**Kick-off: seven-axis collaborative robot arm**

College and university robotics workshops want an arm that students can work beside, with a spare axis so that the elbow can swing aside while the tool stays put. We plan 50 a year.

**What it must do**
- Carry 3 kg, gripper included, at the tool face, with that face 850 mm from the shoulder axis.
- Move the tool at 0.5 m/s at full reach, and return to a taught point within 0.1 mm.
- Turn at least 150° each way at the base and at the tool, and at least 100° each way at every other joint.
- Weigh no more than 35 kg, so that two people can carry it between benches.

**What it meets**
- Bench: a space 250 mm square, the mating plug apart; M6 screws from above.
- Tools: ISO 9409-1-25-4-M4, with power and a data pair at the tool.
- Our control box: 36 V DC, 500 W typical, a battery-backed 24 V supply and a CAN pair. Its lead ends in an eight-pole M23 plug.

**People and surroundings**
- No cable may run along the outside, where a sleeve could catch it.
- Every joint must hold when power fails or the stop is pressed, even if a controller hangs. It must be possible to free a trapped person with the 36 V off.
- The arm will be assessed to ISO 10218-1.
- The rooms hold dust and fine chips.
- A technician with hex keys must be able to change any electronics in the arm while it stands on its bench.

We are a precision machine shop. There will be no moulds or casting patterns, and one fitter builds each arm.

## Design

## What full reach asks of each joint

The worst case is the arm stretched out level. The payload alone gives 3 × 9.81 × 0.85 = 25 N m at the shoulder. I estimate the links beyond it at 15.7 kg, centred 0.364 m out, which adds 56 N m. So the shoulder must hold 81 N m.

A tool speed of 0.5 m/s at 0.85 m is 34°/s. A return within 0.1 mm at that radius allows 0.007° of error, so play in the gears matters more than motor power.

## Seven axes in 850 mm

Roll and pitch axes alternate: J1, J3, J5 and J7 roll, J2, J4 and J6 pitch. The lengths are 355 mm from shoulder to elbow, 330 mm to the wrist and 165 mm to the tool face, 850 mm in all. The axes of J1 to J3 meet at the shoulder and those of J5 to J7 at the wrist, so a bent elbow can swing aside while the tool stays put.

| Choice | Taken | Turned down | Why |
|---|---|---|---|
| Gears | Strain wave, 100:1 | Planetary, 3 arcmin of play | 850 × 0.00087 = 0.74 mm at the tool |
| Pitch joints | One-sided: two links meet in the arm's middle plane | Fork | A fork needs a second bearing and two seats bored in line |
| Pitch motors | Set back in the link, with a belt | On the gear's axis | J2 would give 0.75 × 100 × 0.65 = 49 N m, too little. At J6 gear and motor would end 43.5 + 38.5 = 82 mm from the middle plane; with the belt, the cover's outside lies at 66 mm |
| Motor drives | One board per joint | All in the control box | Six motors with 11 cores each would send 66 cores through J1; a shared trunk has six |
| Links | Milled from billet | Cast | Six different shapes, and no patterns |

## Torque, belts and brakes

Two motors serve all joints: 0.75 N m for J1 to J3, 0.25 N m for the rest. I count about 65 % efficiency and never more than the gear's rating.

| Axis | Worst load, N m (estimate) | Rated / peak, N m | Belt, teeth | Brake holds, N m |
|---|---|---|---|---|
| J1 | none on a level bench | 48 / 100 | none | 80 |
| J2 | 81 | 87 / 157 | 16 to 32 | 160 |
| J3 | 31 | 40 / 82 | none | 80 |
| J4 | 31 | 38 / 82 | 20 to 48 | 72 |
| J5 | 6.3 | 7.8 / 28 | none | 30 |
| J6 | 6.3 | 7.8 / 28 | 20 to 36 | 54 |
| J7 | set by the load's offset | 5.4 / 19 | none | 30 |

The brake column is brake torque × belt ratio × 100, without friction. At J2 the motor works at 81 / (200 × 0.65) = 0.62 N m. Its belt pulls 0.75 / 0.0127 = 59 N at rated torque, on a 5 mm pitch belt 9 mm wide. J4 and J6 take 3 mm pitch, 6 mm wide. Each belt motor sits on a plate that slides 1 mm either way, moved by an eccentric.

Each gear has its own crossed roller output bearing, so the links need none. Its moment rating must be checked against the catalogue before ordering.

## Links that open on one side

Each link is a tray with its pocket facing a screwed cover, so belt motor, belt and board go in from that side. Gears go in from the joint's own side. Main pocket corners have an 11 mm radius, so a 20 mm cutter can turn in them. At the rim the flank walls are at least 8 mm, enough for the M3 cover threads.

Strength doesn't set the walls. At the upper arm's sleeve, 93 mm outside and 86 mm inside, J2's full 157 N m gives about 9 MPa, countersinks allowed for. Three times that at a hole's edge, 27 MPa, stays below the 97 MPa or so that 6061-T6 bears in fatigue.

In J1, J3 and J5 a hub is screwed to the gear first. The next link then slides over it and is held by 12 radial screws. At J3's peak each carries 82 / (0.043 × 12) = 159 N.

The base is a milled foot, a tube and a turned top. Tube stock gives a 5 mm wall without hollowing a billet. The base plate is 214 mm square. At J2's peak its outer bench screws, in rows 198 mm apart, see 157 / 0.198 / 2 = 400 N each.

## Pieces, materials and processes

| Pieces | Material | Process |
|---|---|---|
| Base plate, foot, hatch, motor box | 6061-T6 | Milled |
| Base tube; base top | 6061-T6 | Turned from tube; from bar |
| Six links | 6061-T6 | Milled from billet, three set-ups |
| Six covers | 6061-T6 | Milled from plate, two set-ups |
| Hubs | 6061-T6; J3's 7075-T6 | Turned, lug milled |
| Motor housings, gear pulleys, tool flange | 6061-T6 | Turned; notches and belt grooves milled |
| Motor plates | 6061-T6 | Milled |
| Rotor and pulley shafts, eccentrics | C45 | Turned, flats milled |
| Stop rings, J1's buffer ring | 42CrMo4 | Turned from tube, lugs milled |
| J1's buffers; seals | Polyurethane; felt | Laser-cut |
| Cable tubes, roll; pitch | 304; PA6 | Sawn; faced and flared |
| Tube steadies | Acetal | Turned |
| J6's pulley guard | PA12 | Printed |
| Drive boards | FR4 | Etched, placed |

At 50 a year this needs drilling jigs but no moulds. Gears, motors, brakes, encoders, belts, bearings and plugs are bought. The roll joints' gears are standard sets in housings made to order, because catalogue flanges of 110, 90 and 70 mm don't pass the bores of 107, 87 and 67 mm.

## Cables through seven hollow joints

The trunk is 5.5 mm thick: 36 V and ground, the 24 V stop line, 24 V standby and the CAN pair. It passes six gears, and the tool's thinner lead the seventh, each inside a tube that turns with the slow output, clear of the fast shaft. Beside each joint it lies in a loop that takes the twist. The tightest is the tool's lead, 180° over about 0.506 m, or 356° a metre; its life is to be tested.

## Stops and stopping

J1, J3 and J5 meet steel lugs at 172°. J1 swings the whole stretched arm, so its lug runs against polyurethane: 7.7 cm³ at 1.3 J/cm³ takes 10 J, against an estimated 9.3 J. The rubber's figure is to be checked on the sheet that is bought. That is 7 % to spare on guesses, without the motor's push, so the buffer's size must be worked out again before release. J2, J4 and J6 stop link against link at 117°, 122° and 130°, where they can crush a finger. Guards or gaps there, and the force of a full-speed hit on every bare stop, are still to be worked out.

The stop line is the only supply of the brake coils, 7 × 0.3 = 2.1 A. When the box opens it, every brake shuts, whatever a controller does. The box must open it at the stop button and also when the 36 V fails, or its battery would keep a hung board's brake open. To free someone, the box raises that line alone, in short pulses, and the chosen joint's board opens its brake.

## Building and servicing

Motors and roll drives are built on the bench. In a roll drive the shaft is screwed to the gear before the rear bearing goes on, so that bearing is bonded; pressing it would load the gear's input bearing. The arm then grows from the plate outward, with the trunk drawn through joint by joint. Each joint has its brake before the next link goes on, so that one fitter can work alone; the first build has to show it. Covers follow, and the tool lead gets its plug and ties last.

J1's board and the M23 socket come out with a hatch at the back of the base. The other boards lie behind the link covers.

## Check against the brief

| Target | Verdict |
|---|---|
| 3 kg at 850 mm | To be confirmed by weighing: J2, the tightest pitch joint there, takes an estimated 81 of 87 N m before the flange's socket and the stronger brakes add their share. The output bearings' moment ratings are still to be checked |
| 0.5 m/s | Met: J2 turns 75°/s, 34 needed |
| Return within 0.1 mm | To be tested |
| Travel | Met: base 170°, tool 180°, the others 115° or more |
| 35 kg | Not shown: 30 kg is the model's set figure, not a sum. The pieces must be added up, with the stronger brakes, the added encoders and the flange's socket |
| 250 mm square, M6 | Met: 214 mm plate; the socket reaches 114 mm from the axis |
| Tool face, power and data | Met, but the lead leaves through the middle of the face, so a gripper needs an open centre or a slotted adapter until the flange has its socket |
| Control box plug, 36 V | Met; the box must also feed the stop line through a safety relay of its own, which opens when the 36 V fails too, with a hold-to-run button that pulses the line; the buyer hasn't agreed to this yet. 500 W typical to be tested |
| No outside cable | Met along the arm; missed at the flange, where the tool's spare lead is coiled and can catch a sleeve. The lead must end in a socket in the flange, whose added height J6 has to carry |
| Holds without power | Met while the belts are whole, if the box's relay opens when the 36 V fails: every brake exceeds its joint's load |
| Freeing a person | To be tested: the force that turns a released joint by hand. A loaded joint can drop unless supported, and a hung board can keep its brake's switch on, so the box must raise the stop line only in short pulses, their length to be worked out |
| ISO 10218-1 | To be assessed; collisions are sensed only by motor current. One fault blinds that: each joint needs a second, independent check of speed and force, and contact forces have to be measured |
| Dust | To be tested: felt rings in six seams, plain joints under the covers; J7's gap has no ring and needs a seal |
| Electronics changed on the bench | Met for the drive boards but the forearm's: it needs guard and belt off first, and the eccentric that tightens the belt again takes a 10 mm spanner, so it must get a socket for a hex key. Missed for the encoders of J3, J5 and J7, which come out only with their drives. Their readers must become open segments that come out through the link's pocket, and the tube steadies, now centred on the readers, need seats of their own; room for the key has to be worked out. Changing J1's encoder through the base's window is to be tested. Those of J2, J4 and J6 come out with their motors; the arm must be propped before any belt comes off, as no brake then holds that joint |

Weak spots still open:
- J6 limits long grippers: (7.8 − 1.4) / (3 × 9.81) = 0.217 m, so a 3 kg load may centre only about 50 mm beyond the tool face, less the height that the flange's socket adds. The buyer has still to say whether that suits their grippers.
- J7 has no hard stop; only its control protects the lead. It needs one that still allows 180° each way.

## A broken belt drops the arm

Brake and encoder sit ahead of the belts. A broken belt is neither held nor sensed, so belts are changed on schedule. That won't save a student under the arm: J2, J4 and J6 need their brake, and a second encoder to trip it, on the gear's input. The brakes must then give 160 / 100 = 1.6 N m at J2 and 72 / 100 = 0.72 N m at J4, and the covers of J2 and J4 may have to grow. J6's must, as guard and trunk fill the room over its pulley; that eats into what the belt saves there.

The model that follows has neither this nor the other changes asked for above. All hold up its release.

design.py (build123d, millimetres) builds the pieces and their assembly, and ends with product, the parts list, where each made piece names the folder of its shop programs. Part 1 of 3:

FILE: design.py
"""Seven-axis lightweight arm: 3 kg payload, 850 mm working radius, 36 V."""

import math
from collections import defaultdict, namedtuple
from functools import cache

from build123d import *


class Sizes:
    """A list of named sizes."""

    def __init__(self, **given):
        vars(self).update(given)


# ---------------------------------------------------------------- axes
SHOULDER_HEIGHT, UPPER_ARM, FOREARM_LENGTH, HAND = 416, 355, 330, 165
POSE = {"J1": 17, "J2": -45, "J3": -16, "J4": 95.5, "J5": 0, "J6": -45, "J7": 0}  # from the upright, stretched arm
TRAVEL = {"J1": 170, "J2": 115, "J3": 170, "J4": 120, "J5": 170, "J6": 115, "J7": 180}  # each way
# Rated: motor x ratio x 65 %, but no more than the gear's rated torque. Peak: the drive's current or the gear's repeated peak.
RATINGS = {"J1": (48, 100, 90), "J2": (87, 157, 75), "J3": (40, 82, 90), "J4": (38, 82, 90),
           "J5": (7.8, 28, 120), "J6": (7.8, 28, 120), "J7": (5.4, 19, 180)}  # rated and peak N m, degrees a second
# Hard stops: lugs in J1 (on buffers), J3 and J5; in J2, J4 and J6 the link's flank meets the motor's hump or box, at 117, 122 and 130 degrees. J7 has none.
OVERRUN = 2  # degrees from the end of travel to a roll joint's stop
SEAM = 1.2  # gap between two links
SEAL_WIDTH, SEAL_THICK = 2.5, 1.5  # a felt ring, squeezed by a fifth in that gap
LEAD_IN = 0.5  # chamfer on bores and spigots
FIT = 0.04  # clearance of a spigot in its bore
JOURNAL_GRIP, DOWEL_GRIP, RUBBER_GRIP = 0.01, 0.02, 0.3  # interference of a bearing on its m5 journal, a dowel, a rubber bush
JOURNAL_PLAY = 0.02  # of a motor's rear bearing, which is bonded on its journal
DOWELS = {3: 8, 4: 10}  # across and long; one clocks each piece on a gear's output or on a hub, and is as thick as the output's screws
GAUGE = Sizes(d=3, deep=5, beside=18)  # a reamed hole on each side of every seam: a two-pin gauge enters both at the joint's zero

# ---------------------------------------------------------------- screws
PITCH = {2: 0.4, 2.5: 0.45, 3: 0.5, 4: 0.7, 5: 0.8, 6: 1, 8: 1.25}
CLEAR = {2: 2.4, 2.5: 2.9, 3: 3.4, 4: 4.5, 5: 5.5, 6: 6.6, 8: 9}
HEAD = {2: 3.8, 2.5: 4.5, 3: 5.5, 4: 7, 5: 8.5, 8: 13}  # ISO 4762; as high as the thread is thick
KEY = {2: 1.5, 2.5: 2, 3: 2.5, 4: 3, 5: 4, 8: 6}
SUNK_HEAD = 2.24  # ISO 10642: head across, in thread diameters
SUNK_BELOW = 0.3  # a countersunk head lies this far under a round wall

# ---------------------------------------------------------------- base
PLATE = Sizes(width=214, thick=14, clip=15, bench_holes=(25, 99), bolts=150, dowels=(81, 45), dowel=6, bench_dowels=160)
FOOT = Sizes(width=184, top=26, clip=7, fillet=6, neck_top=57, spigot_top=94, bore=144)
BASE = Sizes(d=170, bore=160, tube_top=200, rim=202, top=216, top_d=113, skirt_end=148, deck=171,
             lower_rows=((69, 0), (86, 30)), upper_rows=((156, 0), (190, 30)), screw=5, screw_length=12)  # rows of six: height, first angle
HATCH = Sizes(height=121, width=104, high=56, wall=3.5, face=93, face_width=64, step=(63, 49.4), inside=79, round=7,
              window=(70, 50, 4.5), screws=(31, 19), board=(-4, 25))  # at the back of the base; screws: degrees and mm from its middle
SOCKET = Sizes(width=25, thick=3, holes=20, bore=20, barrel=23, out=18, back=12)  # M23 flange socket

# ---------------------------------------------------------------- links
# Each link has its pitch axis along y through its origin and runs along z; side is the sign of y where its cover lies.
# Depths (rim, slab, floor) are measured from the arm's middle plane toward that cover.
WALL, SCREW_INSET, POCKET_CORNER, FLOOR = 8, 5, 11, 14
SHOULDER = Sizes(side=-1, radius=62, half=58, blend=400, end=-174, corner=12, slab=42, rim=78, cover=22, bevel=25, lip_round=6,
                 tip_screws=(0,), flank_screws=(0, -59, -119), end_screws=38,
                 back=58, back_round=43, hump=45, hump_foot=-140, window=(24, 40, -158))  # back and hump
ROOT = Sizes(side=1, radius=65, half=56, blend=200, end=148, corner=10, slab=46, rim=70, cover=22, bevel=24, lip_round=6,
             tip_screws=(0,), flank_screws=(0, 62, 110), end_screws=36, edge=4, face_half=47, pocket_half=43,
             drum_end=109, drum_round=7, boss=(26, 19, 95.5, 23), pocket_end=120, side_hole=(93, 56))
UPPER = Sizes(side=1, radius=52, half=50, blend=400, end=-149, corner=9, slab=30, rim=60, cover=22, bevel=20, lip_round=6,
              tip_screws=(0,), flank_screws=(0, -55, -110), end_screws=30, drum_end=-139, window=(20, 30, -134),
              step=(42, 5, -133, -30, 2))  # along both edges beside the motor box: from the middle, deep, its ends, rounding
ELBOW = Sizes(side=-1, radius=54, half=52, blend=400, end=115, corner=0, slab=56, rim=72, cover=23, bevel=22, lip_round=0,
              tip_screws=(-33, 33), flank_screws=(12, 75), end_screws=26, ramp=(86, 6),
              waist=(65, 56, 23), pocket_half=38.5, collar=(76, 30, 90, 50), back=44, lean=40, flare=9, pocket_end=103)
FOREARM = Sizes(side=-1, radius=49, half=45, blend=350, end=-152, corner=9, slab=28, rim=46, cover=20, bevel=18, lip_round=6,
                tip_screws=(0,), flank_screws=(0, -50, -102), end_screws=30,
                back=42, back_round=20, hump=36, hump_foot=-118, window=(18, 30, -136), hollow=(-4.5, 50, -134), roof=2)  # back, hump and the cover's thinner roof
WRIST = Sizes(side=1, radius=48, half=41, blend=30, end=112, corner=9, slab=26, rim=38, cover=18, bevel=16, lip_round=6,
              tip_screws=(0,), flank_screws=(0, 58), end_screws=25, edge=6, pocket_half=33,
              drum_end=93, drum_round=6, boss=(21.5, 13, 78, 20), pocket_end=104)
COVER = Sizes(lip=4, face_corner=9, face_round=6, wall=3, land=9.5, inner_round=5, seat=3, recess=6.2, screw_length=8)
BOSS = Sizes(corner=5, edge=3, neck=6.5, foot=3)  # radii of the boss under a drum; a link's boss: half widths at the drum and at its end, that end, its height
TROUGH = Sizes(width=44, wall=3, floor=3, corner=6.5)  # under the boards of root, elbow, forearm and wrist: lightens the link, and is the cable's way to a roll drive
BOX = Sizes(width=68, length=68, high=54, clip=7, round=2, wall=3, screws=(29.5, 26), screw_length=30)

# ---------------------------------------------------------------- motor cartridges
# z = 0 is the flange's face, the motor lies below it.


def motor_sizes(**given):
    m = Sizes(flange_thick=4, air_gap=0.6, encoder_high=6, collar=2, recess=1, **given)  # the housing's collar centres the brake, the brake's recess the encoder
    m.barrel, m.input_face = m.stator + 4, -m.pilot - 0.5
    m.stack_top = -m.pilot - 1 - m.winding
    m.stack_end = m.stack_top - m.stack
    m.rotor_top, m.rotor_end = m.stack_top + 2, m.stack_end - 2
    m.wall_top = m.stack_end - m.winding - 1
    m.bearing_top = m.wall_top - 0.8
    m.back = m.wall_top - 1 - m.bearing[2]
    m.brake_end = m.back - m.brake_high
    m.encoder_seat = m.brake_end + m.recess
    m.tail, m.shaft_end = m.bearing[0] - 0.5, m.encoder_seat - 4.5
    m.lead_radius, m.encoder_end = (m.brake - m.lead) / 2 - 2, m.encoder_seat - m.encoder_high
    return m


SMALL = motor_sizes(name="Small", stator=50, stack=8, winding=4, gap_d=35, rim=1.6, rotor_bore=26, pilot=3, flange=66, pcd=60, holes=8, notch=45,
                    input_d=27, input_bore=14, input_pcd=21, screw=2.5, rotor_screw=20, bore=11, flats=13.4, bearing=(15, 24, 5), bearing_name="6802",
                    brake=48, brake_high=10, brake_pcd=42, brake_screw=12, encoder=34, lead=3, well=62, plate=(73, 62), plate_screws=(32.5, 20), eccentric=(-22, -31.5),
                    front_bearing=(30, 37, 4), torque=0.25, brake_torque=0.3, grams=(39.6, 43, 32.5, 85, 12))
LARGE = motor_sizes(name="Large", stator=70, stack=10, winding=5, gap_d=51, rim=2, rotor_bore=40, pilot=4, flange=86, pcd=80, holes=12, notch=30,
                    input_d=40, input_bore=20, input_pcd=31, screw=3, rotor_screw=22, bore=16, flats=18.2, bearing=(20, 32, 7), bearing_name="6804",
                    brake=66, brake_high=11, brake_pcd=58, brake_screw=14, encoder=40, lead=4, well=83, plate=(90, 84), plate_screws=(35, 35), eccentric=(-23, -42),
                    front_bearing=(40, 50, 6), torque=0.75, brake_torque=0.8, grams=(89.2, 102.9, 71.6, 190, 24))
SLOTS, POLES, LEAD_NOTCH = 18, 20, 10
MOTOR_PLATE = Sizes(thick=7, corner=5, play=0.1, boss=30, bearing=(10, 22, 6), bearing_foot=4, top=11.5, slide=1, pulley_foot=12, pulley_bore=8, flat=0.5)
ECCENTRIC = Sizes(d=8, journal=7.2, flats=10, high=11, wall=2.5, screw_length=18)  # turned by its hexagon, it slides the motor plate and tensions the belt
RING_SCREW = (2, 3)  # holds an encoder's ring on its shaft

# ---------------------------------------------------------------- strain wave units, 100 to 1; z = 0 is the flange's seat, the output looks up
RATIO = 100
GEAR_25 = Sizes(name="Gear 25", short=False, od=115, thick=9, pcd=102, holes=12, first=0, screw=4, body=90, depth=27.5, out=21, length=55.5, bore=29, shaft=35,
                out_d=76, out_pcd=57, out_holes=12, out_screw=4, input_d=42, input_pcd=35.5, grams=(1428, 420, 200),
                bought="strain wave reducer, high-torque hollow unit 25, 100 to 1, 87 N m, bore 29")  # as SHG-25-100-2UH, in the outline of the plain unit
GEAR_20 = Sizes(name="Gear 20", short=False, od=95, thick=8, pcd=84, holes=12, first=0, screw=3, body=74, depth=25.5, out=19, length=51.5, bore=21, shaft=26,
                out_d=62, out_pcd=46, out_holes=8, out_screw=4, input_d=34, input_pcd=27.5, grams=(938, 276, 120),
                bought="strain wave reducer, hollow unit 20, 100 to 1, 40 N m, bore 21")
GEAR_14 = Sizes(name="Gear 14", short=False, od=74, thick=7, pcd=64, holes=8, first=0, screw=3, body=54, depth=26, out=19, length=52.5, bore=14, shaft=18,
                out_d=45, out_pcd=34, out_holes=8, out_screw=3, input_d=27, input_pcd=20.5, grams=(483, 142, 74),
                bought="strain wave reducer, hollow unit 14, 100 to 1, 7.8 N m, bore 14")
# Catalogue flanges (110, 90, 70) don't pass inside the sleeves, so the roll units are standard cup sets in a housing made to order
# A set's sizes: its circular spline across and wide, the cup across, the length from the spline's back to the cup's boss, that boss across and thick, its hole,
# and the room that the flexing cup needs. The wave generator sits on the hollow input, without the Oldham hub that makes a loose set 3 to 5 longer.
CSF_25 = Sizes(name="CSF-25-100", od=85, spline=10, cup=63.5, length=34, boss=40, boss_thick=3, hole=20, room=66)
CSF_20 = Sizes(name="CSF-20-100", od=70, spline=7.5, cup=50.8, length=29, boss=32, boss_thick=3, hole=16, room=53)
CSF_14 = Sizes(name="CSF-14-100", od=50, spline=6, cup=35.6, length=23.5, boss=23, boss_thick=2.4, hole=11, room=38)
CSD_14 = Sizes(name="CSD-14-100", od=50, spline=4.5, cup=35.6, length=11, boss=23, boss_thick=2, hole=11, room=38)
INPUT_LIP = 1  # the input bearing lies between shoulders of housing and input: it locates wave generator and rotor, and takes their thrust
RUNNING_GAP, CUP_WALL = 0.3, 0.4


def short_gear(**given):
    """From the motor on: input bearing, gear set, output flange. The crossed roller bearing lies round the cup, on the flange's skirt."""
    g = Sizes(short=True, **given)
    g.bearing_foot = INPUT_LIP - g.motor.pilot - g.back
    g.spline_foot = g.bearing_foot + g.motor.front_bearing[2] + g.front_wall
    g.boss_top = g.spline_foot + g.set.length
    g.out = g.boss_top + g.flange
    g.bought = f"strain wave reducer, gear set {g.set.name} in a hollow housing, 100 to 1, {g.torque} N m, with input and output bearing"
    return g


SHORT_25 = short_gear(name="Short gear 25", set=CSF_25, torque=67, motor=LARGE, od=106, thick=8, pcd=96, holes=12, first=15, screw=4, body=86, back=13, back_d=88,
                      front_wall=5, flange=7, skirt=13, out_d=74, out_pcd=57, out_holes=8, out_screw=4)
SHORT_20 = short_gear(name="Short gear 20", set=CSF_20, torque=40, motor=LARGE, od=86, thick=6, pcd=LARGE.pcd, holes=12, first=15, screw=3, body=72, back=0,
                      front_wall=1, flange=7, skirt=13, out_d=60, out_pcd=46, out_holes=8, out_screw=4)
SHORT_14 = short_gear(name="Short gear 14", set=CSF_14, torque=7.8, motor=SMALL, od=66, thick=7, pcd=SMALL.pcd, holes=8, first=22.5, screw=3, body=52, back=0,
                      front_wall=1, flange=5.5, skirt=10, out_d=43, out_pcd=35, out_holes=8, out_screw=3)
FLAT_14 = short_gear(name="Flat gear 14", set=CSD_14, torque=5.4, motor=SMALL, od=66, thick=7, pcd=SMALL.pcd, holes=8, first=22.5, screw=3, body=52, back=0,
                     front_wall=1, flange=5, skirt=10, out_d=43, out_pcd=35, out_holes=8, out_screw=3, neck=(1.5, 8, 10.5))  # a groove under its bright ring: deep, from, to
# Grams of housing, spline, cup, bearing, output and input
SHORT_25.grams, SHORT_20.grams, SHORT_14.grams, FLAT_14.grams = (530, 180, 48, 430, 275, 300), (205, 95, 32, 320, 180, 155), (120, 42, 16, 135, 73, 65), (120, 30, 10, 45, 67, 55)
REGISTER = 0.9  # the next link's spigot enters a long unit's centre recess so far
DOWEL_SLOT = 1  # all outputs are ordered with a radial slot, so much longer than wide: the register centres, and the dowel only clocks
BODY_PLAY = 1  # a long unit's body guides the next link on, and then runs free in it
CENTRE_RECESS = 2  # a short unit's output enters its hub so far, and its own recess is as deep

# ---------------------------------------------------------------- cable tubes: across, wall, length
GLUE_GAP, FLARE = 0.06, 0.7
STEEL_TUBES = {"Long cable tube": (14, 0.5, 97), "Wide cable tube": (14, 0.5, 88), "Forearm cable tube": (9, 0.5, 72), "Narrow cable tube": (9, 0.5, 59)}  # through the rotors of the roll joints
NYLON_TUBES = {"Shoulder cable tube": (15, 1, 80), "Pitch cable tube": (12, 1, 68)}  # through the wide bores of the long gears, and 2.5 past their pulleys; both mouths are flared
TUBES = STEEL_TUBES | NYLON_TUBES
SLEEVE = Sizes(wall=0.8, lip=3.5, end=2.5)  # a short unit's output reaches back through cup and input, and a steel tube is bonded in it; lip and end: from the output's and the input's face
HUB_BUSH = Sizes(wall=1, length=6, flange=3.5, grip=0.05)  # a plastic lining, as wide as the tube, where the trunk bends out of a hub
STEADY = Sizes(spigot=1, thick=2, neck=1.5, play=0.6)  # a bush behind the encoder: it covers the steel tube's far edge, and bears only if the cable pulls the tube aside

# ---------------------------------------------------------------- roll joints
# seam, seat and rows are heights in the fixed link; the next link sits on a hub and is held by radial screws in rows of six.
J1 = Sizes(name="J1", gear=SHORT_25, d=112, seam=BASE.top, seat=181, hub=100, hub_top=30, hub_floor=7, hub_screw=12, tube="Long cable tube",
           rows=((226.5, 30), (236, 0)), screw=4, screw_length=12, flange_screw=16, next_origin=SHOULDER_HEIGHT, cavity=(70, -160), link=SHOULDER, gauge=(196, 222))
J3 = Sizes(name="J3", gear=SHORT_20, d=93, seam=167, seat=157.5, hub=86, hub_top=6, hub_floor=6, hub_screw=12, tube="Wide cable tube",
           rows=((175, 30), (188, 0)), screw=3, screw_length=8, flange_screw=18, next_origin=UPPER_ARM, cavity=(70, -143), link=UPPER, gauge=(160, 175), cable_room=(30, 97.5, 105))
J5 = Sizes(name="J5", gear=SHORT_14, d=82, seam=147, seat=133.5, hub=74, hub_top=6, hub_floor=6, hub_screw=10, tube="Forearm cable tube",
           rows=((155, 0), (168, 30)), screw=3, screw_length=8, flange_screw=18, next_origin=FOREARM_LENGTH, cavity=(60, -148), link=FOREARM, gauge=(140, 166), cable_room=(30, 78.5, 90))
J7 = Sizes(name="J7", gear=FLAT_14, d=75, seam=133, seat=137, tube="Narrow cable tube", flange_screw=16,
           gauge=(127,), cable_room=(22, 80, 91))  # the gauge's other pin enters the tool face's dowel hole
for roll_joint in (J1, J3, J5):
    roll_joint.seal = roll_joint.d / 2 - SEAL_WIDTH - 0.2  # the felt ring's inner radius
STOP = Sizes(ring=2, clear=0.3, high=3.2, angle=6)  # a steel ring under the gear's screws, with a lug that the hub's lug meets
BUFFER = Sizes(thick=12, width=8, end=105, lid=3.4)  # J1's lug stands on a second ring, which turns against a block each way; end: degrees from the middle
TOOL = Sizes(d=44, face=31.5, rise=2, pcd=25, recess=16, recess_deep=4, dowel=4, screw_length=10, sunk=3.2, clocked=22.5)  # ISO 9409-1-25-4-M4 on a short boss

# ---------------------------------------------------------------- belts and pitch joints
HTD_3M = Sizes(name="HTD 3M", pitch=3, width=6, back=0.8, land=0.38, tooth=((0.35, 1.15), (0.65, 0.94), (0.88, 0.55), (1.1, 0)), groove=(1.28, 2, 1.84, 0.88),
               face=7.3, teeth=20, flange=22, flange_thick=1, hub=15, hub_length=6, gear_pulley_high=8)
HTD_5M = Sizes(name="HTD 5M", pitch=5, width=9, back=1.17, land=0.57, tooth=((0.58, 1.94), (1.07, 1.61), (1.44, 0.97), (1.8, 0)), groove=(2.16, 3.25, 3.05, 1.48),
               face=11, teeth=16, flange=28, flange_thick=1.5, hub=17, hub_length=8, gear_pulley_high=16)
PULLEY_SKIRT, PULLEY_RECESS, SET_SCREW = 2.5, 4, 3


def pitch_sizes(**given):
    """Depths of gear, belt and motor in the driving link, and the distance of the pulleys that the belt's length gives."""
    j = Sizes(**given)
    g, b = j.gear, j.belt
    j.seat = g.thick + g.screw + 1
    j.output, j.input = g.out - j.seat, j.seat + g.length - g.out - 1
    j.belt_middle = j.input + b.gear_pulley_high - b.face / 2
    j.ledge = j.belt_middle - b.face / 2 - b.flange_thick - b.hub_length - MOTOR_PLATE.pulley_foot
    j.large, j.small = (n * b.pitch / (2 * math.pi) for n in (j.teeth, b.teeth))
    j.slant = 0
    for _ in range(9):
        j.centres = (j.belt_length - j.large * (math.pi + 2 * j.slant) - j.small * (math.pi - 2 * j.slant)) / (2 * math.cos(j.slant))
        j.slant = math.asin((j.large - j.small) / j.centres)
    return j


J2 = pitch_sizes(name="J2", link=SHOULDER, gear=GEAR_25, motor=LARGE, belt=HTD_5M, teeth=32, belt_length=350, tube="Shoulder cable tube", flange_screw=16, out_screw=12, seal=58.3)
J4 = pitch_sizes(name="J4", link=UPPER, gear=GEAR_20, motor=SMALL, belt=HTD_3M, teeth=48, belt_length=306, tube="Pitch cable tube", flange_screw=14, out_screw=12, seal=49)
J6 = pitch_sizes(name="J6", link=FOREARM, gear=GEAR_14, motor=SMALL, belt=HTD_3M, teeth=36, belt_length=285, tube="Pitch cable tube", flange_screw=12, out_screw=10, seal=38.5)
# J6's cover leaves the trunk little room to bend, so a guard roofs that pulley and holds the trunk in a clip.
GUARD = Sizes(wall=2, play=0.3, inside=20, gap=1, roof=1.8, reach=18, foot=3, screws=(33, 22.5), screw_length=8,
              clip=(15.5, 150), clip_block=(4, 9, 2), trunk=FOREARM.rim + FOREARM.cover - FOREARM.roof - 3.25)  # screws, clip: radius and angle; block: long, wide, and high over the trunk's middle
LEAD_ROOM = 20  # behind a belt motor's brake, for its encoder and the bend of its leads

# ---------------------------------------------------------------- drive boards
BOARD = Sizes(length=64, width=40, thick=1.6, corner=2, holes=(28, 14), hole=3.2, lane=19, entry=3.4, fork=9.3)  # the trunk lies in two lanes, with its middle so high; at the fork its thin cores leave it
# Each plug is a catalogue socket with its mate in it. at: its place on the board, and how it is turned; its cable leaves along its +y, or upward.
# The power plugs lie flat. From the row of pins: body, where the housings begin and end; ears, their solder tabs, and how wide these stand; end, of the shrink sleeves.
BUS_PLUG = Sizes(name="AMASS XT30PW-M with XT30U-F", at=(-BOARD.lane, -17, 0), poles=2, pitch=5, hole=1.9, width=10.2, high=5.2, body=(4.1, 19), ears=(10, 13.3), end=24.5)
MOTOR_PLUG = Sizes(name="AMASS MR30PW-FB with MR30-M", at=(4.5, 3.8, 0), poles=3, pitch=3.5, hole=1.9, width=11.5, high=5.2, body=(4, 19), ears=(5, 15.3), end=24)
SIGNAL_PLUG = Sizes(name="JST XH B4B-XH-A with XHP-4", at=(-28.2, 3.25, 90), size=(12.4, 5.75, 9.8))
PORT_PLUG = Sizes(name="JST XH B5B-XH-A with XHP-5", at=(-9, 5.3, 90), size=(14.9, 5.75, 9.8))
BRAKE_PLUG = Sizes(name="JST SH BM02B-SRSS-TB with SHR-02V-S", at=(28.7, 6.7, 0), size=(4, 2.9, 6.3))
ENCODER_PLUG = Sizes(name="JST GH SM06B-GHS-TB with GHR-06V-S", at=(-9.3, 18.6, 0), size=(10.75, 7.15, 4.35))
CLIP = Sizes(width=6, wall=0.75, foot=2, grip=0.3, screw_length=8)  # holds the trunk at the end of the free lane in which its plug is pushed home
POST = Sizes(flats=5.5, stud=6, thread=6)
SHOULDER.board, ROOT.board, UPPER.board = (-54, 40), (55, 10), (-48, 30)  # the board's middle along the link, and the height of its posts
ELBOW.board, FOREARM.board, WRIST.board = (46, 10), (-48, 6), (46, 6)

# ---------------------------------------------------------------- cables
TRUNK, TOOL_LEAD = 5.5, 4.5  # across; the trunk is six loose, fine-stranded FEP cores in an open braid
TOOL_BUSH = 6  # long; it grips the tool's lead, so that the coil turns with the tool and J7's twist goes into the loop inside the wrist
BRAKE_LEAD, ENCODER_LEAD, BRANCH, BEND = 1.6, 2, 1.3, 3.2  # BRANCH: the four thin cores side by side, from a clip to their plug; BEND: radius in cable diameters
COIL = Sizes(centre=(28, 15, 189), radius=32, lean=21, turn=68, start=-45, end=360, ties=(-38, -2), plug=(8, 14))  # the tool cable's spare length


# ================================================================ building blocks
UP, DOWN = (Align.CENTER, Align.CENTER, Align.MIN), (Align.CENTER, Align.CENTER, Align.MAX)

# A set of equal holes; each place lies in the mouth, and the hole runs along its -z.
# kind: "tap" (depth is the thread's), "tap through", "drill", "flat" (flat-bottomed), "ream", "sink" (for a countersunk screw), "seat" (bored, with a lead-in).
Holes = namedtuple("Holes", "kind d depth places")


def pilot_depth(holes):
    return holes.depth + 4 * PITCH[holes.d]


def drill(*sets):
    """Cuts these holes in the piece that is being built."""
    for h in sets:
        r = h.d / 2
        if h.kind == "tap":
            core = r - PITCH[h.d] / 2
            outline = [(r, 0), (r, -h.depth), (core, -h.depth), (core, -pilot_depth(h)), (0, -pilot_depth(h))]
        elif h.kind == "sink":
            mouth, r = SUNK_HEAD * r + SUNK_BELOW, CLEAR[h.d] / 2
            outline = [(mouth, 0), (r, r - mouth), (r, -h.depth), (0, -h.depth)]
        elif h.kind == "seat":
            outline = [(r + LEAD_IN, 0), (r, -LEAD_IN), (r, -h.depth), (0, -h.depth)]
        else:
            outline = [(r, 0), (r, -h.depth), (0, -h.depth)]
        cutter = Solid.revolve(Face(Wire.make_polygon([(x, 0, z) for x, z in [(0, 0), *outline]])), 360, Axis.Z)
        add([place * cutter for place in h.places], mode=Mode.SUBTRACT)


def level(z, up=1):
    """A face at that height which looks up or down."""
    return Pos(0, 0, z) * Rot(0, 0 if up > 0 else 180, 0)


def flank(link, depth, out=1):
    """A face of a link at that depth which looks toward its cover or away from it; its y runs along the link."""
    return Plane(origin=(0, link.side * depth, 0), x_dir=(-link.side * out, 0, 0), z_dir=(0, link.side * out, 0)).location


def polar(radius, angle):
    return radius * math.cos(math.radians(angle)), radius * math.sin(math.radians(angle))


def circle_of(face, pcd, count, first=0):
    return [face * Pos(*polar(pcd / 2, first + 360 * k / count)) for k in range(count)]


def corners_of(face, x, y):
    return [face * Pos(i * x, k * y) for i, k in ((1, 1), (-1, 1), (-1, -1), (1, -1))]


def rows_of(d, rows, origin=0):
    """Radial places in rows of six round z; angles count from the front."""
    return [Pos(0, 0, z - origin) * Rot(0, 0, first + 60 * k) * Pos(0, -d / 2, 0) * Rot(90, 0, 0) for z, first in rows for k in range(6)]


def chamfered(points):
    """A turned outline (r, z); a third number breaks that corner."""
    out = []
    for k, (r, z, *size) in enumerate(points):
        for other in (points[k - 1], points[(k + 1) % len(points)]) if size else ():
            run = math.dist((r, z), other[:2])
            out.append((r + (other[0] - r) * size[0] / run, z + (other[1] - z) * size[0] / run))
        out += [] if size else [(r, z)]
    return out


def turned(outline, *holes):
    with BuildPart() as piece:
        with BuildSketch(Plane.XZ):
            Polygon(*chamfered(outline), align=None)
        revolve(axis=Axis.Z)
        drill(*holes)
    return piece.part


def ring(inner, outer, low, high, edge=0):
    """Outline of a plain ring, by its diameters."""
    return [(d / 2, z, edge) if edge else (d / 2, z) for d, z in ((inner, low), (outer, low), (outer, high), (inner, high))]


def wedge(middle, angle):
    """A slice from the axis outward, that many degrees wide."""
    with BuildSketch() as slice_:
        Polygon((0, 0), *(polar(BASE.d, middle + way * angle / 2) for way in (-1, 0, 1)), align=None)
    return slice_.sketch


def blend_run(link):
    """How far from the axis the round end has blended into the straight flanks."""
    return math.sqrt((link.radius + link.blend) ** 2 - (link.half + link.blend) ** 2)


def paddle(link, inset=0, corner=0, end=None):
    """A link's outline: a round end, blended into straight flanks, and a square end."""
    way, run = math.copysign(1, link.end), blend_run(link)
    radius, half, share = link.radius - inset, link.half - inset, (link.radius - inset) / (link.radius + link.blend)
    end = link.end - way * inset if end is None else end
    x, y = (link.half + link.blend) * share, way * run * share
    with BuildSketch() as outline:
        with BuildLine():
            ThreePointArc((-x, y), (0, -way * radius), (x, y))
            for hand in (1, -1):
                TangentArc((hand * half, way * run), (hand * x, y), tangent=(0, -way))
                Line((hand * half, way * run), (hand * half, end - way * corner))
                if corner:
                    TangentArc((hand * half, end - way * corner), (hand * (half - corner), end), tangent=(0, way))
            Line((half - corner, end), (corner - half, end))
        make_face()
    return outline.sketch


def raise_outline(outline, link, low, high, mode=Mode.ADD):
    """Extrudes a sketch between two depths of a link."""
    extrude(flank(link, low) * outline, amount=high - low, dir=(0, link.side, 0), mode=mode)


def cover_screws(link, face):
    way, radius = math.copysign(1, link.end), link.radius - SCREW_INSET
    spots = [polar(radius, angle - way * 90) for angle in link.tip_screws]
    for z in link.flank_screws:
        short = max(blend_run(link) - abs(z), 0)
        on_round = abs(z) < blend_run(link) * radius / (link.radius + link.blend)
        x = math.sqrt(radius ** 2 - z ** 2) if on_round else link.half + link.blend - math.sqrt((link.blend + SCREW_INSET) ** 2 - short ** 2)
        spots += [(x, z), (-x, z)]
    spots += [(hand * link.end_screws, link.end - way * SCREW_INSET) for hand in (1, -1)]
    return [face * Pos(x, y) for x, y in spots]


def board_face(link, floor):
    """The board's +y, with the motor's plug, looks toward the motor."""
    return flank(link, floor) * Pos(0, link.board[0]) * Rot(0, 0, 180 * (link.end < 0))


def post_holes(face):
    return Holes("tap", 3, POST.stud + 1, corners_of(face, *BOARD.holes))


def gauge_hole(d, z, wall=None):
    """At the back of a round wall; it goes through a thin one."""
    return Holes("ream", GAUGE.d, wall + 0.5 if wall else GAUGE.deep, [Pos(0, d / 2, z) * Rot(-90, 0, 0)])


def flank_gauge_hole(link, j):
    hand = -1 if j is J2 else 1
    return Holes("ream", GAUGE.d, GAUGE.deep, [Pos(hand * link.radius, link.side * GAUGE.beside) * Rot(0, hand * 90, 0)])


def output_dowel(g):
    """Its place on a gear's output face, between two screws."""
    return Pos(*polar(g.out_pcd / 2, -180 / g.out_holes))


def hub_dowel(roll):
    """Its place on a hub's rim, away from the next link's cover."""
    return Pos(0, -roll.link.side * (roll.hub + roll.cavity[0]) / 4)


def tight_dowel_hole(d, place, through=None):
    return Holes("ream", d - DOWEL_GRIP, through or DOWELS[d] / 2, [place])


def slip_dowel_hole(d, place):
    return Holes("ream", d + FIT / 2, DOWELS[d] / 2 + 0.5, [place])


def rim_holes(link):
    return Holes("tap", 3, 7, cover_screws(link, flank(link, link.rim)))


# ================================================================ base
def plate_holes():
    top, (near, far) = level(PLATE.thick), PLATE.bench_holes
    return [Holes("tap through", 8, PLATE.thick, corners_of(top, PLATE.bolts / 2, PLATE.bolts / 2)),
            Holes("drill", CLEAR[6], PLATE.thick, corners_of(top, near, far) + corners_of(top, far, near)),  # ISO 273 for the bench's M6
            Holes("ream", PLATE.dowel, 8, circle_of(level(0, -1), PLATE.bench_dowels, 2)),  # H7 for the bench's dowels
            Holes("ream", PLATE.dowel - DOWEL_GRIP, 8, corners_of(top, *PLATE.dowels)[::2])]


@cache
def make_base_plate():
    with BuildPart() as plate:
        with BuildSketch() as outline:
            Rectangle(PLATE.width, PLATE.width)
            chamfer(outline.vertices(), PLATE.clip)
            fillet(outline.vertices(), PLATE.clip)
        extrude(amount=PLATE.thick)
        drill(*plate_holes())
    return plate.part


def foot_holes():
    return [Holes("drill", CLEAR[8], FOOT.top - PLATE.thick, corners_of(level(PLATE.thick, -1), PLATE.bolts / 2, PLATE.bolts / 2)),
            Holes("ream", PLATE.dowel + FIT / 2, 9, corners_of(level(PLATE.thick, -1), *PLATE.dowels)[1::2])]


def foot_radial_holes():
    return [Holes("tap through", BASE.screw, (BASE.bore - FOOT.bore) / 2 + 0.5, rows_of(BASE.bore, BASE.lower_rows))]


@cache
def make_base_foot():
    spigot = (BASE.bore - 2 * FIT) / 2
    with BuildPart() as foot:
        with BuildSketch(Plane.XY.offset(PLATE.thick)) as outline:
            Rectangle(FOOT.width, FOOT.width)
            chamfer(outline.vertices(), FOOT.clip)
            fillet(outline.vertices(), FOOT.clip)
        extrude(amount=FOOT.top - PLATE.thick)
        with BuildSketch(Plane.XZ):
            Polygon(*chamfered([(0, FOOT.top), (BASE.d / 2, FOOT.top), (BASE.d / 2, FOOT.neck_top), (spigot, FOOT.neck_top),
                                (spigot, FOOT.spigot_top, LEAD_IN), (0, FOOT.spigot_top)]), align=None)
        revolve(axis=Axis.Z)
        fillet([e for e in foot.edges().filter_by(GeomType.CIRCLE) if abs(e.radius - BASE.d / 2) < 0.01 and abs(e.center().Z - FOOT.top) < 0.01], FOOT.fillet)
        Hole(FOOT.bore / 2)  # room for the trunk's loop
        drill(*foot_holes(), *foot_radial_holes())
    return foot.part


def base_tube_outline():
    return ring(BASE.bore, BASE.d, FOOT.neck_top, BASE.tube_top, LEAD_IN)


def hatch_screws(d):
    angle, z = HATCH.screws
    return [Rot(0, 0, i * angle) * Pos(0, d / 2, HATCH.height + k * z) * Rot(-90, 0, 0) for i in (1, -1) for k in (1, -1)]


def base_tube_radial_holes():
    wall = (BASE.d - BASE.bore) / 2
    return [Holes("sink", BASE.screw, wall + 0.5, rows_of(BASE.d, BASE.lower_rows + BASE.upper_rows)),
            Holes("tap through", 3, wall + 0.5, hatch_screws(BASE.d)), gauge_hole(BASE.d, J1.gauge[0], wall)]


@cache
def make_base_tube():
    with BuildPart() as tube:
        add(turned(base_tube_outline()))
        with BuildSketch(Plane.XZ), Locations((0, HATCH.height)):
            RectangleRounded(*HATCH.window)
        extrude(amount=-BASE.d, mode=Mode.SUBTRACT)
        drill(*base_tube_radial_holes())
    return tube.part


SOCKET_FACE = Pos(0, HATCH.face, HATCH.height) * Rot(-90, 0, 0)
HATCH_INSIDE = Pos(0, HATCH.inside, HATCH.height) * Rot(90, 0, 180)
HATCH_BOARD = HATCH_INSIDE * Pos(0, HATCH.board[0])  # off the middle, so that its motor plug passes the window


def hatch_holes():
    return [Holes("drill", SOCKET.bore, HATCH.face - HATCH.inside, [SOCKET_FACE]), Holes("tap", 3, 7, corners_of(SOCKET_FACE, SOCKET.holes / 2, SOCKET.holes / 2)),
            post_holes(HATCH_BOARD), Holes("sink", 3, HATCH.wall + 0.5, hatch_screws(BASE.d + 2 * HATCH.wall))]


@cache
def make_base_hatch():
    """It carries the socket and J1's board, which come out with it while the arm stands."""
    behind = (Align.CENTER, Align.MIN)
    with BuildPart() as hatch:
        with BuildSketch(Plane.XY.offset(HATCH.height)) as saddle:
            Circle(BASE.d / 2 + HATCH.wall)
            Rectangle(HATCH.face_width, HATCH.face, align=behind)
            Rectangle(HATCH.width, BASE.d, align=behind, mode=Mode.INTERSECT)
            Circle(BASE.d / 2, mode=Mode.SUBTRACT)
            fillet(saddle.vertices().group_by(Axis.Y)[-2], HATCH.round)
            fillet(saddle.vertices().group_by(Axis.Y)[-1], HATCH.wall)
        extrude(amount=HATCH.high / 2, both=True)
        with Locations(HATCH_INSIDE):
            Box(*HATCH.step, BASE.d / 2 + 1 - HATCH.inside, align=DOWN)
        drill(*hatch_holes())
    return hatch.part


def base_top_outline():
    g, skirt = J1.gear, (BASE.bore - 2 * FIT) / 2
    return [(FOOT.bore / 2, BASE.skirt_end, LEAD_IN), (skirt, BASE.skirt_end, LEAD_IN), (skirt, BASE.tube_top), (BASE.d / 2, BASE.tube_top, LEAD_IN),
            (BASE.d / 2, BASE.rim - 1), (BASE.d / 2 - 1.5, BASE.rim + 0.5), (BASE.top_d / 2, BASE.top), (g.od / 2 + 0.5, BASE.top, 0.3), (g.od / 2 + 0.5, J1.seat),
            (g.back_d / 2, J1.seat, LEAD_IN), (g.back_d / 2, BASE.deck, LEAD_IN), (FOOT.bore / 2, BASE.deck)]


def base_top_holes():
    g = J1.gear
    return [Holes("tap through", g.screw, J1.seat - BASE.deck, circle_of(level(J1.seat), g.pcd, g.holes, g.first))]


def base_top_radial_holes():
    return [Holes("tap through", BASE.screw, 9, rows_of(BASE.bore, BASE.upper_rows[:1])), Holes("tap", BASE.screw, 9, rows_of(BASE.bore, BASE.upper_rows[1:]))]


@cache
def make_base_top():
    return turned(base_top_outline(), *base_top_holes(), *base_top_radial_holes())


# ================================================================ links that drive a pitch joint: shoulder, upper arm, forearm
def motor_face(j, depth=None):
    return flank(j.link, j.ledge if depth is None else depth) * Pos(0, -j.centres)


def hub_shoulder(roll):
    """Where the hub of a roll joint ends, in the link that sits on it."""
    return roll.seat + roll.gear.out + roll.hub_top - roll.next_origin


def sleeve_mouth(roll):
    return roll.seam + SEAM - roll.next_origin


def driving_holes(j, roll):
    """All."""
    link, g, seam_face = j.link, j.gear, flank(j.link, j.seat, -1)
    return [rim_holes(link), post_holes(board_face(link, j.ledge)),
            Holes("tap", 4, 8, corners_of(motor_face(j), *j.motor.plate_screws)),
            Holes("tap", 3, 8, [motor_face(j) * Pos(*j.motor.eccentric)]),
            Holes("seat", g.body, j.ledge - j.seat + LEAD_IN, [seam_face]),
            Holes("tap", g.screw, j.flange_screw - g.thick + 1.5, circle_of(seam_face, g.pcd, g.holes)),
            Holes("seat", roll.hub, hub_shoulder(roll) - sleeve_mouth(roll), [level(sleeve_mouth(roll), -1)]),
            slip_dowel_hole(roll.gear.out_screw, hub_dowel(roll) * level(hub_shoulder(roll), -1)),
            gauge_hole(roll.d, roll.gauge[1] - roll.next_origin, (roll.d - roll.hub) / 2), flank_gauge_hole(link, j)]


def sleeve_radial_holes(roll):
    return [Holes("sink", roll.screw, (roll.d - roll.hub) / 2 + 0.5, rows_of(roll.d, roll.rows, roll.next_origin))]


def hump(j):
    """The rounded back of a link, behind its motor."""
    link = j.link
    reach = Vector(link.half, link.hump_foot + j.centres)
    x, y = polar(link.hump, math.degrees(math.atan2(reach.Y, reach.X) + math.acos(link.hump / reach.length)))
    with BuildPart() as back:
        with BuildSketch(Plane(flank(link, SEAM / 2))):
            with BuildLine():
                ThreePointArc((-x, y - j.centres), (0, link.hump - j.centres), (x, y - j.centres))
                Polyline((x, y - j.centres), (link.half, link.hump_foot), (link.half, link.end), (-link.half, link.end), (-link.half, link.hump_foot), (-x, y - j.centres))
            make_face()
        extrude(amount=link.back + SEAM / 2, dir=(0, -link.side, 0))
        with BuildSketch():
            RectangleRounded(2 * link.half, 2 * link.back, link.back_round)
        extrude(amount=link.end, mode=Mode.INTERSECT)
    return back.part


def well_depth(m):
    return LEAD_ROOM - m.brake_end


def cut_well(face, d, depth):
    """A round well, lengthened by the way that the motor slides to tension its belt."""
    with BuildSketch() as well:
        SlotCenterToCenter(2 * MOTOR_PLATE.slide, d, rotation=90)
    extrude(face * well.sketch, amount=-depth, mode=Mode.SUBTRACT)


def stepped_slab(link):
    """The seam face steps down along both edges, with a round run-out at each end."""
    inner, deep, start, end, rounding = link.step
    with BuildPart() as slab:
        raise_outline(paddle(link), link, SEAM / 2, link.slab)
        with BuildSketch() as steps, Locations(*[(hand * (inner + link.half / 2), (start + end) / 2) for hand in (1, -1)]):
            RectangleRounded(link.half, end - start, POCKET_CORNER)
        raise_outline(steps.sketch, link, 0, SEAM / 2 + deep, Mode.SUBTRACT)
        fillet([e for e in slab.faces().sort_by(Axis.Y)[0].edges() if start < e.center().Z < end], rounding)
    return slab.part


def cut_trough(link, start, end, corner, depth):
    with BuildSketch() as trough, Locations((0, (start + end) / 2)):
        RectangleRounded(TROUGH.width, end - start, corner)
    raise_outline(trough.sketch, link, TROUGH.floor, depth, Mode.SUBTRACT)


def driving_link(j, roll, *more_holes):
    link, g, m = j.link, j.gear, j.motor
    with BuildPart() as piece:
        if hasattr(link, "step"):
            add(stepped_slab(link))
        else:
            raise_outline(paddle(link), link, SEAM / 2, link.slab)
        raise_outline(paddle(link, corner=link.corner), link, link.slab, link.rim)
        if hasattr(link, "hump"):
            add(hump(j))
        with Locations((0, 0, sleeve_mouth(roll))):
            Cylinder(roll.d / 2, getattr(link, "drum_end", link.end) - sleeve_mouth(roll), align=UP)
        # belt room, gear recess, motor well and the cable's way from the hub
        raise_outline(paddle(link, WALL, POCKET_CORNER), link, j.ledge, link.rim, Mode.SUBTRACT)
        with Locations(flank(link, j.seat, -1)):
            Cylinder(g.od / 2 + 0.5, j.seat, align=UP, mode=Mode.SUBTRACT)
        cut_well(motor_face(j), m.flange + 1, m.flange_thick + 4)
        cut_well(motor_face(j), m.well, well_depth(m))
        with Locations((0, 0, hub_shoulder(roll))):
            Cylinder(roll.cavity[0] / 2, roll.cavity[1] - hub_shoulder(roll), align=UP, mode=Mode.SUBTRACT)
            for offset, d, end in [link.window, link.hollow] if hasattr(link, "hollow") else [link.window]:
                with Locations((0, link.side * offset)):
                    Cylinder(d / 2, end - hub_shoulder(roll), align=UP, mode=Mode.SUBTRACT)
        if hasattr(link, "hollow"):
            cut_trough(link, m.flange / 2 + 0.5 + MOTOR_PLATE.slide + TROUGH.wall - j.centres, -g.od / 2 - 0.5 - TROUGH.wall, POCKET_CORNER, j.ledge)
        drill(*driving_holes(j, roll), *sleeve_radial_holes(roll), *more_holes)
    return piece.part


@cache
def make_shoulder():
    return driving_link(J2, J1)


def box_screw_holes():
    places = corners_of(motor_face(J4), *BOX.screws)
    return [Holes("flat", COVER.recess, 3.2, places), Holes("drill", CLEAR[3], J4.ledge - SEAM / 2, places)]


@cache
def make_upper_arm():
    return driving_link(J4, J3, *box_screw_holes())


def guard_screws(face):
    radius, angle = GUARD.screws
    return [face * Pos(*polar(radius, a)) for a in (angle, 180 - angle)]


@cache
def make_forearm():
    return driving_link(J6, J5, Holes("tap", 3, 7, guard_screws(flank(FOREARM, J6.ledge))))


def box_holes():
    return [Holes("tap", 3, 10, corners_of(level(0, -1), *BOX.screws))]


@cache
def make_motor_box():
    with BuildPart() as box:
        with BuildSketch() as outline:
            Rectangle(BOX.width, BOX.length)
            chamfer(outline.vertices().group_by(Axis.Y)[-1], BOX.clip)
            fillet(outline.vertices(), BOX.round + 1)
        extrude(amount=BOX.high)
        fillet(box.faces().sort_by(Axis.Z)[-1].edges(), BOX.round)
        cut_well(level(0, -1), SMALL.well, BOX.high - BOX.wall)
        drill(*box_holes())
    return box.part


# ================================================================ links that a pitch joint carries: root, elbow, wrist
def flange_seat(roll):
    """The face of the link on which a roll drive's motor flange lies."""
    return roll.seat - roll.gear.motor.flange_thick


def driven_holes(link, j, roll):
    """All."""
    g, short, m = j.gear, roll.gear, roll.gear.motor
    floor, seat = flank(link, FLOOR), level(flange_seat(roll))
    return [rim_holes(link), post_holes(board_face(link, FLOOR)),
            Holes("drill", CLEAR[g.out_screw], FLOOR - j.output, circle_of(floor, g.out_pcd, g.out_holes)),
            Holes("ream", TUBES[j.tube][0] + GLUE_GAP, FLOOR - j.output, [floor]),
            Holes("seat", g.body + BODY_PLAY, j.output - REGISTER - SEAM / 2, [flank(link, SEAM / 2, -1)]),
            tight_dowel_hole(g.out_screw, flank(link, j.output) * output_dowel(g) * level(0, -1), FLOOR - j.output),
            gauge_hole(roll.d, roll.gauge[0], (roll.d - m.flange - 1) / 2 if roll is J3 else None), flank_gauge_hole(link, j),
            Holes("flat", g.shaft + 2, REGISTER + 1.5, [flank(link, j.output - REGISTER, -1)]),
            Holes("seat", m.barrel, 0.5 - m.brake_end - m.flange_thick, [seat]),
            Holes("tap", short.screw, 7.5, circle_of(seat, short.pcd, short.holes, short.first))]


def hollow_driven(link, j, roll, blend):
    """Pocket, cable trough, the face and spigot for the gear's output, and the motor's bore."""
    m, (room, room_end, end) = roll.gear.motor, roll.cable_room
    pocket = Sizes(radius=link.radius - WALL, half=link.pocket_half, blend=blend, end=link.pocket_end)
    raise_outline(paddle(pocket, corner=POCKET_CORNER), link, FLOOR, link.rim, Mode.SUBTRACT)
    cut_trough(link, (j.gear.body + BODY_PLAY) / 2 + TROUGH.wall, end, TROUGH.corner, FLOOR)
    with BuildSketch() as round_spigot:
        Circle(j.gear.body / 2)
        Circle((j.gear.shaft + 5 - FIT) / 2, mode=Mode.SUBTRACT)
    raise_outline(round_spigot.sketch, link, SEAM / 2, j.output, Mode.SUBTRACT)
    for d, low in ((m.flange + 1, flange_seat(roll)), (m.encoder + 1, roll.seat + m.encoder_end - STEADY.thick - 2.5), (room, room_end)):
        if low < roll.seam:
            with Locations((0, 0, low)):
                Cylinder(d / 2, roll.seam - low, align=UP, mode=Mode.SUBTRACT)
    drill(*driven_holes(link, j, roll))


def drum(link, roll):
    """The barrel round a roll drive, and the flat, tapered boss under it in which the cable turns."""
    wide, narrow, low, high = link.boss
    buried = link.drum_end + BOSS.edge + 1
    with BuildPart() as boss:
        with BuildSketch(Plane.XZ.offset(-SEAM)) as outline:
            Polygon((-narrow, low), (narrow, low), (wide, link.drum_end), (wide, buried), (-wide, buried), (-wide, link.drum_end), align=None)
            fillet(outline.vertices().group_by(Axis.Y)[0], BOSS.corner)
        extrude(amount=high + SEAM)
        fillet([e for e in boss.faces().sort_by(Axis.Y)[0].edges() if e.center().Z < link.drum_end], BOSS.edge)
    with BuildPart() as barrel:
        with Locations((0, 0, link.drum_end)):
            Cylinder(roll.d / 2, roll.seam - link.drum_end, align=UP)
        fillet(barrel.faces().sort_by(Axis.Z)[0].edges(), link.drum_round)
        add(boss.part)
        under_side = barrel.faces().filter_by(Plane.XY).sort_by(SortBy.AREA)[-2]
        fillet([e for e in under_side.inner_wires()[0].edges() if e.center().Y < SEAM / 2], BOSS.neck)
    return barrel.part

def foot_blend(link, roll, half):
    """The fillet between the seam face and the drum with its boss; it runs out where that face, so wide, begins to round off."""
    start, end = link.boss[2] - 2 * BOSS.foot, link.drum_end + link.drum_round
    with BuildPart() as blend:
        with Locations((0, SEAM / 2, start)):
            Box(2 * roll.d, SEAM, roll.seam - start, align=(Align.CENTER, Align.MIN, Align.MIN))
        add(drum(link, roll))
        fillet([e for e in blend.edges() if abs(e.center().Y - SEAM / 2) < 0.01 and abs(e.center().X) < roll.d / 2 and start + 1 < e.center().Z < end], BOSS.foot)
        with BuildSketch(Plane.XY.offset(start)), Locations((0, SEAM / 2)):
            Trapezoid(2 * half, 2 * BOSS.foot, 30, rotation=180, align=(Align.CENTER, Align.MIN))
        extrude(amount=end - start, mode=Mode.INTERSECT)
    return blend.part


def drum_link(link, j, roll, *more_holes):
    flared = hasattr(link, "face_half")  # its flanks lean out from the seam toward the cover
    face = Sizes(**vars(link) | {"half": link.face_half}) if flared else link
    with BuildPart() as piece:
        if flared:
            loft([flank(link, depth) * paddle(section, corner=link.corner) for depth, section in ((SEAM / 2, face), (link.slab, link))], ruled=True)
        else:
            raise_outline(paddle(link), link, SEAM / 2, link.slab)
        fillet([e for e in piece.faces().sort_by(Axis.Y)[0].edges() if flared or e.center().Z < link.end - 1], link.edge)
        raise_outline(paddle(link, corner=link.corner), link, link.slab, link.rim)
        add([drum(link, roll), foot_blend(link, roll, face.half - link.edge - 0.5)])
        hollow_driven(link, j, roll, link.blend)
        drill(*more_holes)
    return piece.part


def root_side_holes():
    z, y = ROOT.side_hole
    return [Holes("tap", 4, 7, [Pos(hand * ROOT.half, y, z) * Rot(0, hand * 90, 0) for hand in (1, -1)])]


@cache
def make_upper_arm_root():
    return drum_link(ROOT, J2, J3, *root_side_holes())


@cache
def make_wrist():
    return drum_link(WRIST, J6, J7)


@cache
def make_elbow():
    link = ELBOW
    foot, foot_radius, top, radius = link.collar
    x, z, scallop = link.waist
    with BuildPart() as elbow:
        raise_outline(paddle(link), link, SEAM / 2, link.slab)
        with Locations(*[flank(link, 0) * Pos(hand * x, z) for hand in (1, -1)]):
            Cylinder(scallop, link.slab, align=UP, mode=Mode.SUBTRACT)  # room for the motor box when the arm folds
        raise_outline(paddle(link, corner=link.corner), link, link.slab, link.rim)
        with BuildSketch(Plane.XZ):
            with BuildLine():
                Polyline((J5.d / 2, link.end + link.flare), (J5.d / 2, J5.seam), (0, J5.seam), (0, foot), (foot_radius, foot), (radius, top), (radius, link.end))
                TangentArc((J5.d / 2, link.end + link.flare), (radius, link.end), tangent=(0, -1))
            make_face()
        revolve(axis=Axis.Z)
        reach = Vector(link.half, -link.lean)
        u, v = polar(link.back, math.degrees(math.atan2(reach.Y, reach.X) + math.acos(link.back / reach.length)))
        with BuildSketch(Plane.XY.offset(z)):  # the flanks lean in toward the seam, and meet round the back of the collar
            with BuildLine():
                ThreePointArc((-u, v), (0, link.back), (u, v))
                Polyline((u, v), reach, (x, reach.Y), (x, x), (-x, x), (-x, reach.Y), (-reach.X, reach.Y), (-u, v))
            make_face()
        extrude(amount=J5.seam, dir=(0, 0, 1), mode=Mode.SUBTRACT)
        hollow_driven(link, J4, J5, blend=30)
    return elbow.part


# ================================================================ covers: the rim lies on z = 0
def cover_holes(link):
    return [Holes("flat", COVER.recess, link.cover - COVER.seat, cover_screws(link, level(link.cover))),
            Holes("drill", CLEAR[3], COVER.seat, cover_screws(link, level(COVER.seat)))]


def cover_room(link):
    return link.cover - getattr(link, "roof", COVER.wall)


def cover(link):
    ramp, inset = getattr(link, "ramp", None), link.bevel + COVER.wall / 2
    end = link.end + link.bevel if ramp else None  # the ramp cuts this end back
    outline = paddle(link, corner=link.corner, end=end)
    with BuildPart() as room:
        loft([Pos(0, 0, -1) * paddle(link, COVER.land, COVER.face_corner + inset - COVER.land), Pos(0, 0, cover_room(link)) * paddle(link, inset, COVER.face_corner)], ruled=True)
        fillet(room.faces().sort_by(Axis.Z)[-1].edges(), COVER.inner_round)
    with BuildPart() as shell:
        extrude(outline, amount=COVER.lip, dir=(0, 0, 1))
        loft([Pos(0, 0, COVER.lip) * outline, Pos(0, 0, link.cover) * paddle(link, link.bevel, 0 if ramp else COVER.face_corner, end)], ruled=True)
        fillet([e for e in shell.faces().sort_by(Axis.Z)[-1].edges() if not ramp or e.center().Y < link.end], COVER.face_round)
        if link.lip_round:
            fillet(shell.edges().filter_by(lambda e: abs(e.bounding_box().min.Z - COVER.lip) + e.bounding_box().size.Z < 0.01), link.lip_round)
        if ramp:  # the elbow's cover runs out in a curve toward the forearm
            with BuildSketch(Plane.YZ):
                with BuildLine():
                    TangentArc((ramp[0], link.cover), (link.end, ramp[1]), tangent=(1, 0))
                    Polyline((link.end, ramp[1]), (link.end, -1), (end + 1, -1), (end + 1, link.cover + 1), (ramp[0], link.cover + 1), (ramp[0], link.cover))
                make_face()
            extrude(amount=link.radius, both=True, mode=Mode.SUBTRACT)
        add(room.part, mode=Mode.SUBTRACT)
        drill(*cover_holes(link))
    return shell.part


@cache
def make_shoulder_cover():
    return cover(SHOULDER)


@cache
def make_root_cover():
    return cover(ROOT)


@cache
def make_upper_arm_cover():
    return cover(UPPER)


@cache
def make_elbow_cover():
    return cover(ELBOW)


@cache
def make_forearm_cover():
    return cover(FOREARM)


@cache
def make_wrist_cover():
    return cover(WRIST)


# ================================================================ hubs, stops and tool flange: z = 0 lies on the gear's output
def lug_foot(g):
    """How high over the gear's flange the fixed lug begins: on the screws' heads, or in J1 on the buffer ring."""
    return STOP.ring + g.screw + (BUFFER.thick + STOP.clear + BUFFER.lid) * (g is J1.gear)


def hub_skirt(g):
    return g.thick + lug_foot(g) + STOP.clear + STOP.high - g.out


def hub_lug(roll):
    """How many degrees wide it is."""
    return 2 * (180 - TRAVEL[roll.name] - OVERRUN) - STOP.angle


def tube_inside(name):
    d, wall, _ = TUBES[name]
    return d - 2 * wall


def hub_bore(roll):
    return tube_inside(roll.tube) + 2 * HUB_BUSH.wall


def hub_outline(roll):
    """As turned, with a whole ring where the lug will stand."""
    g, outer, skirt = roll.gear, (roll.hub - FIT) / 2, hub_skirt(roll.gear)
    lug, low = min(roll.hub - 1, g.od) / 2, skirt - STOP.high
    inner, recess, pilot, bore = g.body / 2 + 0.5, g.out_pcd / 2 + 6, (g.out_d + FIT) / 2, hub_bore(roll) / 2
    well = [(recess, roll.hub_top, LEAD_IN), (recess, roll.hub_floor)] if roll.hub_top > roll.hub_floor else []
    return [(bore, 0, 0.3), (pilot, 0), (pilot, -CENTRE_RECESS, LEAD_IN), (inner, -CENTRE_RECESS), (inner, low), (lug, low), (lug, skirt), (outer, skirt),
            (outer, roll.hub_top, LEAD_IN), *well, (bore, roll.hub_floor, LEAD_IN)]


def hub_holes(roll):
    g = roll.gear
    return [Holes("drill", CLEAR[g.out_screw], roll.hub_floor, circle_of(level(0, -1), g.out_pcd, g.out_holes)),
            tight_dowel_hole(g.out_screw, output_dowel(g) * level(0, -1), roll.hub_floor), tight_dowel_hole(g.out_screw, hub_dowel(roll) * level(roll.hub_top))]


def hub_radial_holes(roll):
    output, skirt = roll.seat + roll.gear.out, (roll.hub - roll.gear.body) / 2
    return [Holes("tap" if z > output else "tap through", roll.screw, 7.5 if z > output else skirt, rows_of(roll.hub, [(z, first)], output)) for z, first in roll.rows]


def hub(roll):
    with BuildPart() as piece:
        add(turned(hub_outline(roll), *hub_holes(roll), *hub_radial_holes(roll)))
        with BuildSketch(Plane.XY.offset(hub_skirt(roll.gear))):
            Circle(roll.hub / 2 + 1)
            add(wedge(-90, hub_lug(roll)), mode=Mode.SUBTRACT)
        extrude(amount=-STOP.high, mode=Mode.SUBTRACT)
    return piece.part


@cache
def make_base_hub():
    return hub(J1)


@cache
def make_upper_arm_hub():
    return hub(J3)


@cache
def make_forearm_hub():
    return hub(J5)


def stop_ring_outline(g):
    """As turned; z = 0 lies on the gear's flange. The lug is set in, to run free in the sleeve; in J1 it is the buffers' anchor."""
    inner, outer, lug, high = g.body / 2 + 0.2, g.od / 2, (g.od - 1) / 2, STOP.ring + g.screw + (BUFFER.thick if g is J1.gear else STOP.high)
    return [(inner, 0), (outer, 0), (outer, STOP.ring), (lug, STOP.ring), (lug, high), (inner, high)]


def stop_foot(g):
    """The lug's foot fills the room between two screw heads."""
    return g.pcd * math.sin(math.pi / g.holes) - HEAD[g.screw] - 1.2


def stop_ring(g):
    with BuildPart() as piece:
        add(turned(stop_ring_outline(g)))
        with BuildSketch(Plane.XY.offset(STOP.ring)):
            Circle(g.od / 2 + 1)
            Rectangle(stop_foot(g), g.od, align=(Align.CENTER, Align.MIN), mode=Mode.SUBTRACT)
        if g is not J1.gear:
            with BuildSketch(Plane.XY.offset(lug_foot(g))):
                Circle(g.od / 2 + 1)
                add(wedge(90, STOP.angle), mode=Mode.SUBTRACT)
        extrude(amount=lug_foot(g) + STOP.high, mode=Mode.SUBTRACT)
        drill(Holes("drill", CLEAR[g.screw], STOP.ring, circle_of(level(STOP.ring), g.pcd, g.holes, g.first)))
    return piece.part


@cache
def make_base_stop_ring():
    return stop_ring(J1.gear)


def buffer_ring_outline():
    """As turned; z = 0 lies on the heads of the gear's screws."""
    g = J1.gear
    return ring(g.body + 0.4, g.od - 1, 0, BUFFER.thick + STOP.clear + BUFFER.lid + STOP.high)


@cache
def make_base_buffer_ring():
    """It turns on the gear's body. The anchor and both buffers lie in a gap under its lug."""
    gap = BUFFER.thick + STOP.clear
    with BuildPart() as piece:
        add(turned(buffer_ring_outline()))
        extrude(wedge(90, 2 * BUFFER.end), amount=gap, dir=(0, 0, 1), mode=Mode.SUBTRACT)
        with BuildSketch(Plane.XY.offset(gap + BUFFER.lid)):
            Circle(J1.gear.od / 2 + 1)
            add(wedge(90, STOP.angle), mode=Mode.SUBTRACT)
        extrude(amount=STOP.high, mode=Mode.SUBTRACT)
    return piece.part


BUFFER.inner, BUFFER.start = J1.gear.body / 2 + 1, stop_foot(J1.gear) / 2 - RUBBER_GRIP


@cache
def make_base_buffer():
    """Polyurethane rubber, 90 Shore A. Squeezed along its arc, it stops the stretched, loaded arm from full speed."""
    with BuildPart() as block:
        with BuildSketch():
            Circle(BUFFER.inner + BUFFER.width)
            Circle(BUFFER.inner, mode=Mode.SUBTRACT)
            add(wedge(90, 2 * BUFFER.end), mode=Mode.INTERSECT)
            split(bisect_by=Plane.YZ.offset(BUFFER.start))
        extrude(amount=BUFFER.thick)
    return block.part


@cache
def make_upper_arm_stop_ring():
    return stop_ring(J3.gear)


@cache
def make_forearm_stop_ring():
    return stop_ring(J5.gear)


TOOL.high = HAND - J7.seat - J7.gear.out


def centre_recess(g):
    return g.set.hole + 2


def tool_flange_outline():
    floor, spigot, low, bore = TOOL.high - TOOL.recess_deep, (centre_recess(J7.gear) - FIT) / 2, 0.3 - CENTRE_RECESS, tube_inside(J7.tube) / 2
    return [(bore, low, 0.3), (spigot, low, 0.3), (spigot, 0), (TOOL.d / 2, 0, 0.3), (TOOL.d / 2, TOOL.high - TOOL.rise, LEAD_IN),
            (TOOL.face / 2, TOOL.high - TOOL.rise), (TOOL.face / 2, TOOL.high, 0.3), (TOOL.recess / 2, TOOL.high, LEAD_IN), (TOOL.recess / 2, floor), (bore, floor, LEAD_IN)]


def tool_flange_holes():
    """The heads of its own screws stand proud of the shoulder round the boss, and just under the tool's face."""
    g, face = J7.gear, level(TOOL.high)
    fixing = circle_of(face, g.out_pcd, g.out_holes, TOOL.clocked)
    return [Holes("flat", 6, TOOL.sunk, fixing), Holes("drill", CLEAR[3], TOOL.high, fixing),
            tight_dowel_hole(g.out_screw, Rot(0, 0, TOOL.clocked) * output_dowel(g) * level(0, -1)),
            Holes("tap through", 4, TOOL.high, circle_of(face, TOOL.pcd, 4, 45)), Holes("ream", TOOL.dowel, 5, circle_of(face, TOOL.pcd, 1, 90))]


@cache
def make_tool_flange():
    return turned(tool_flange_outline(), *tool_flange_holes())
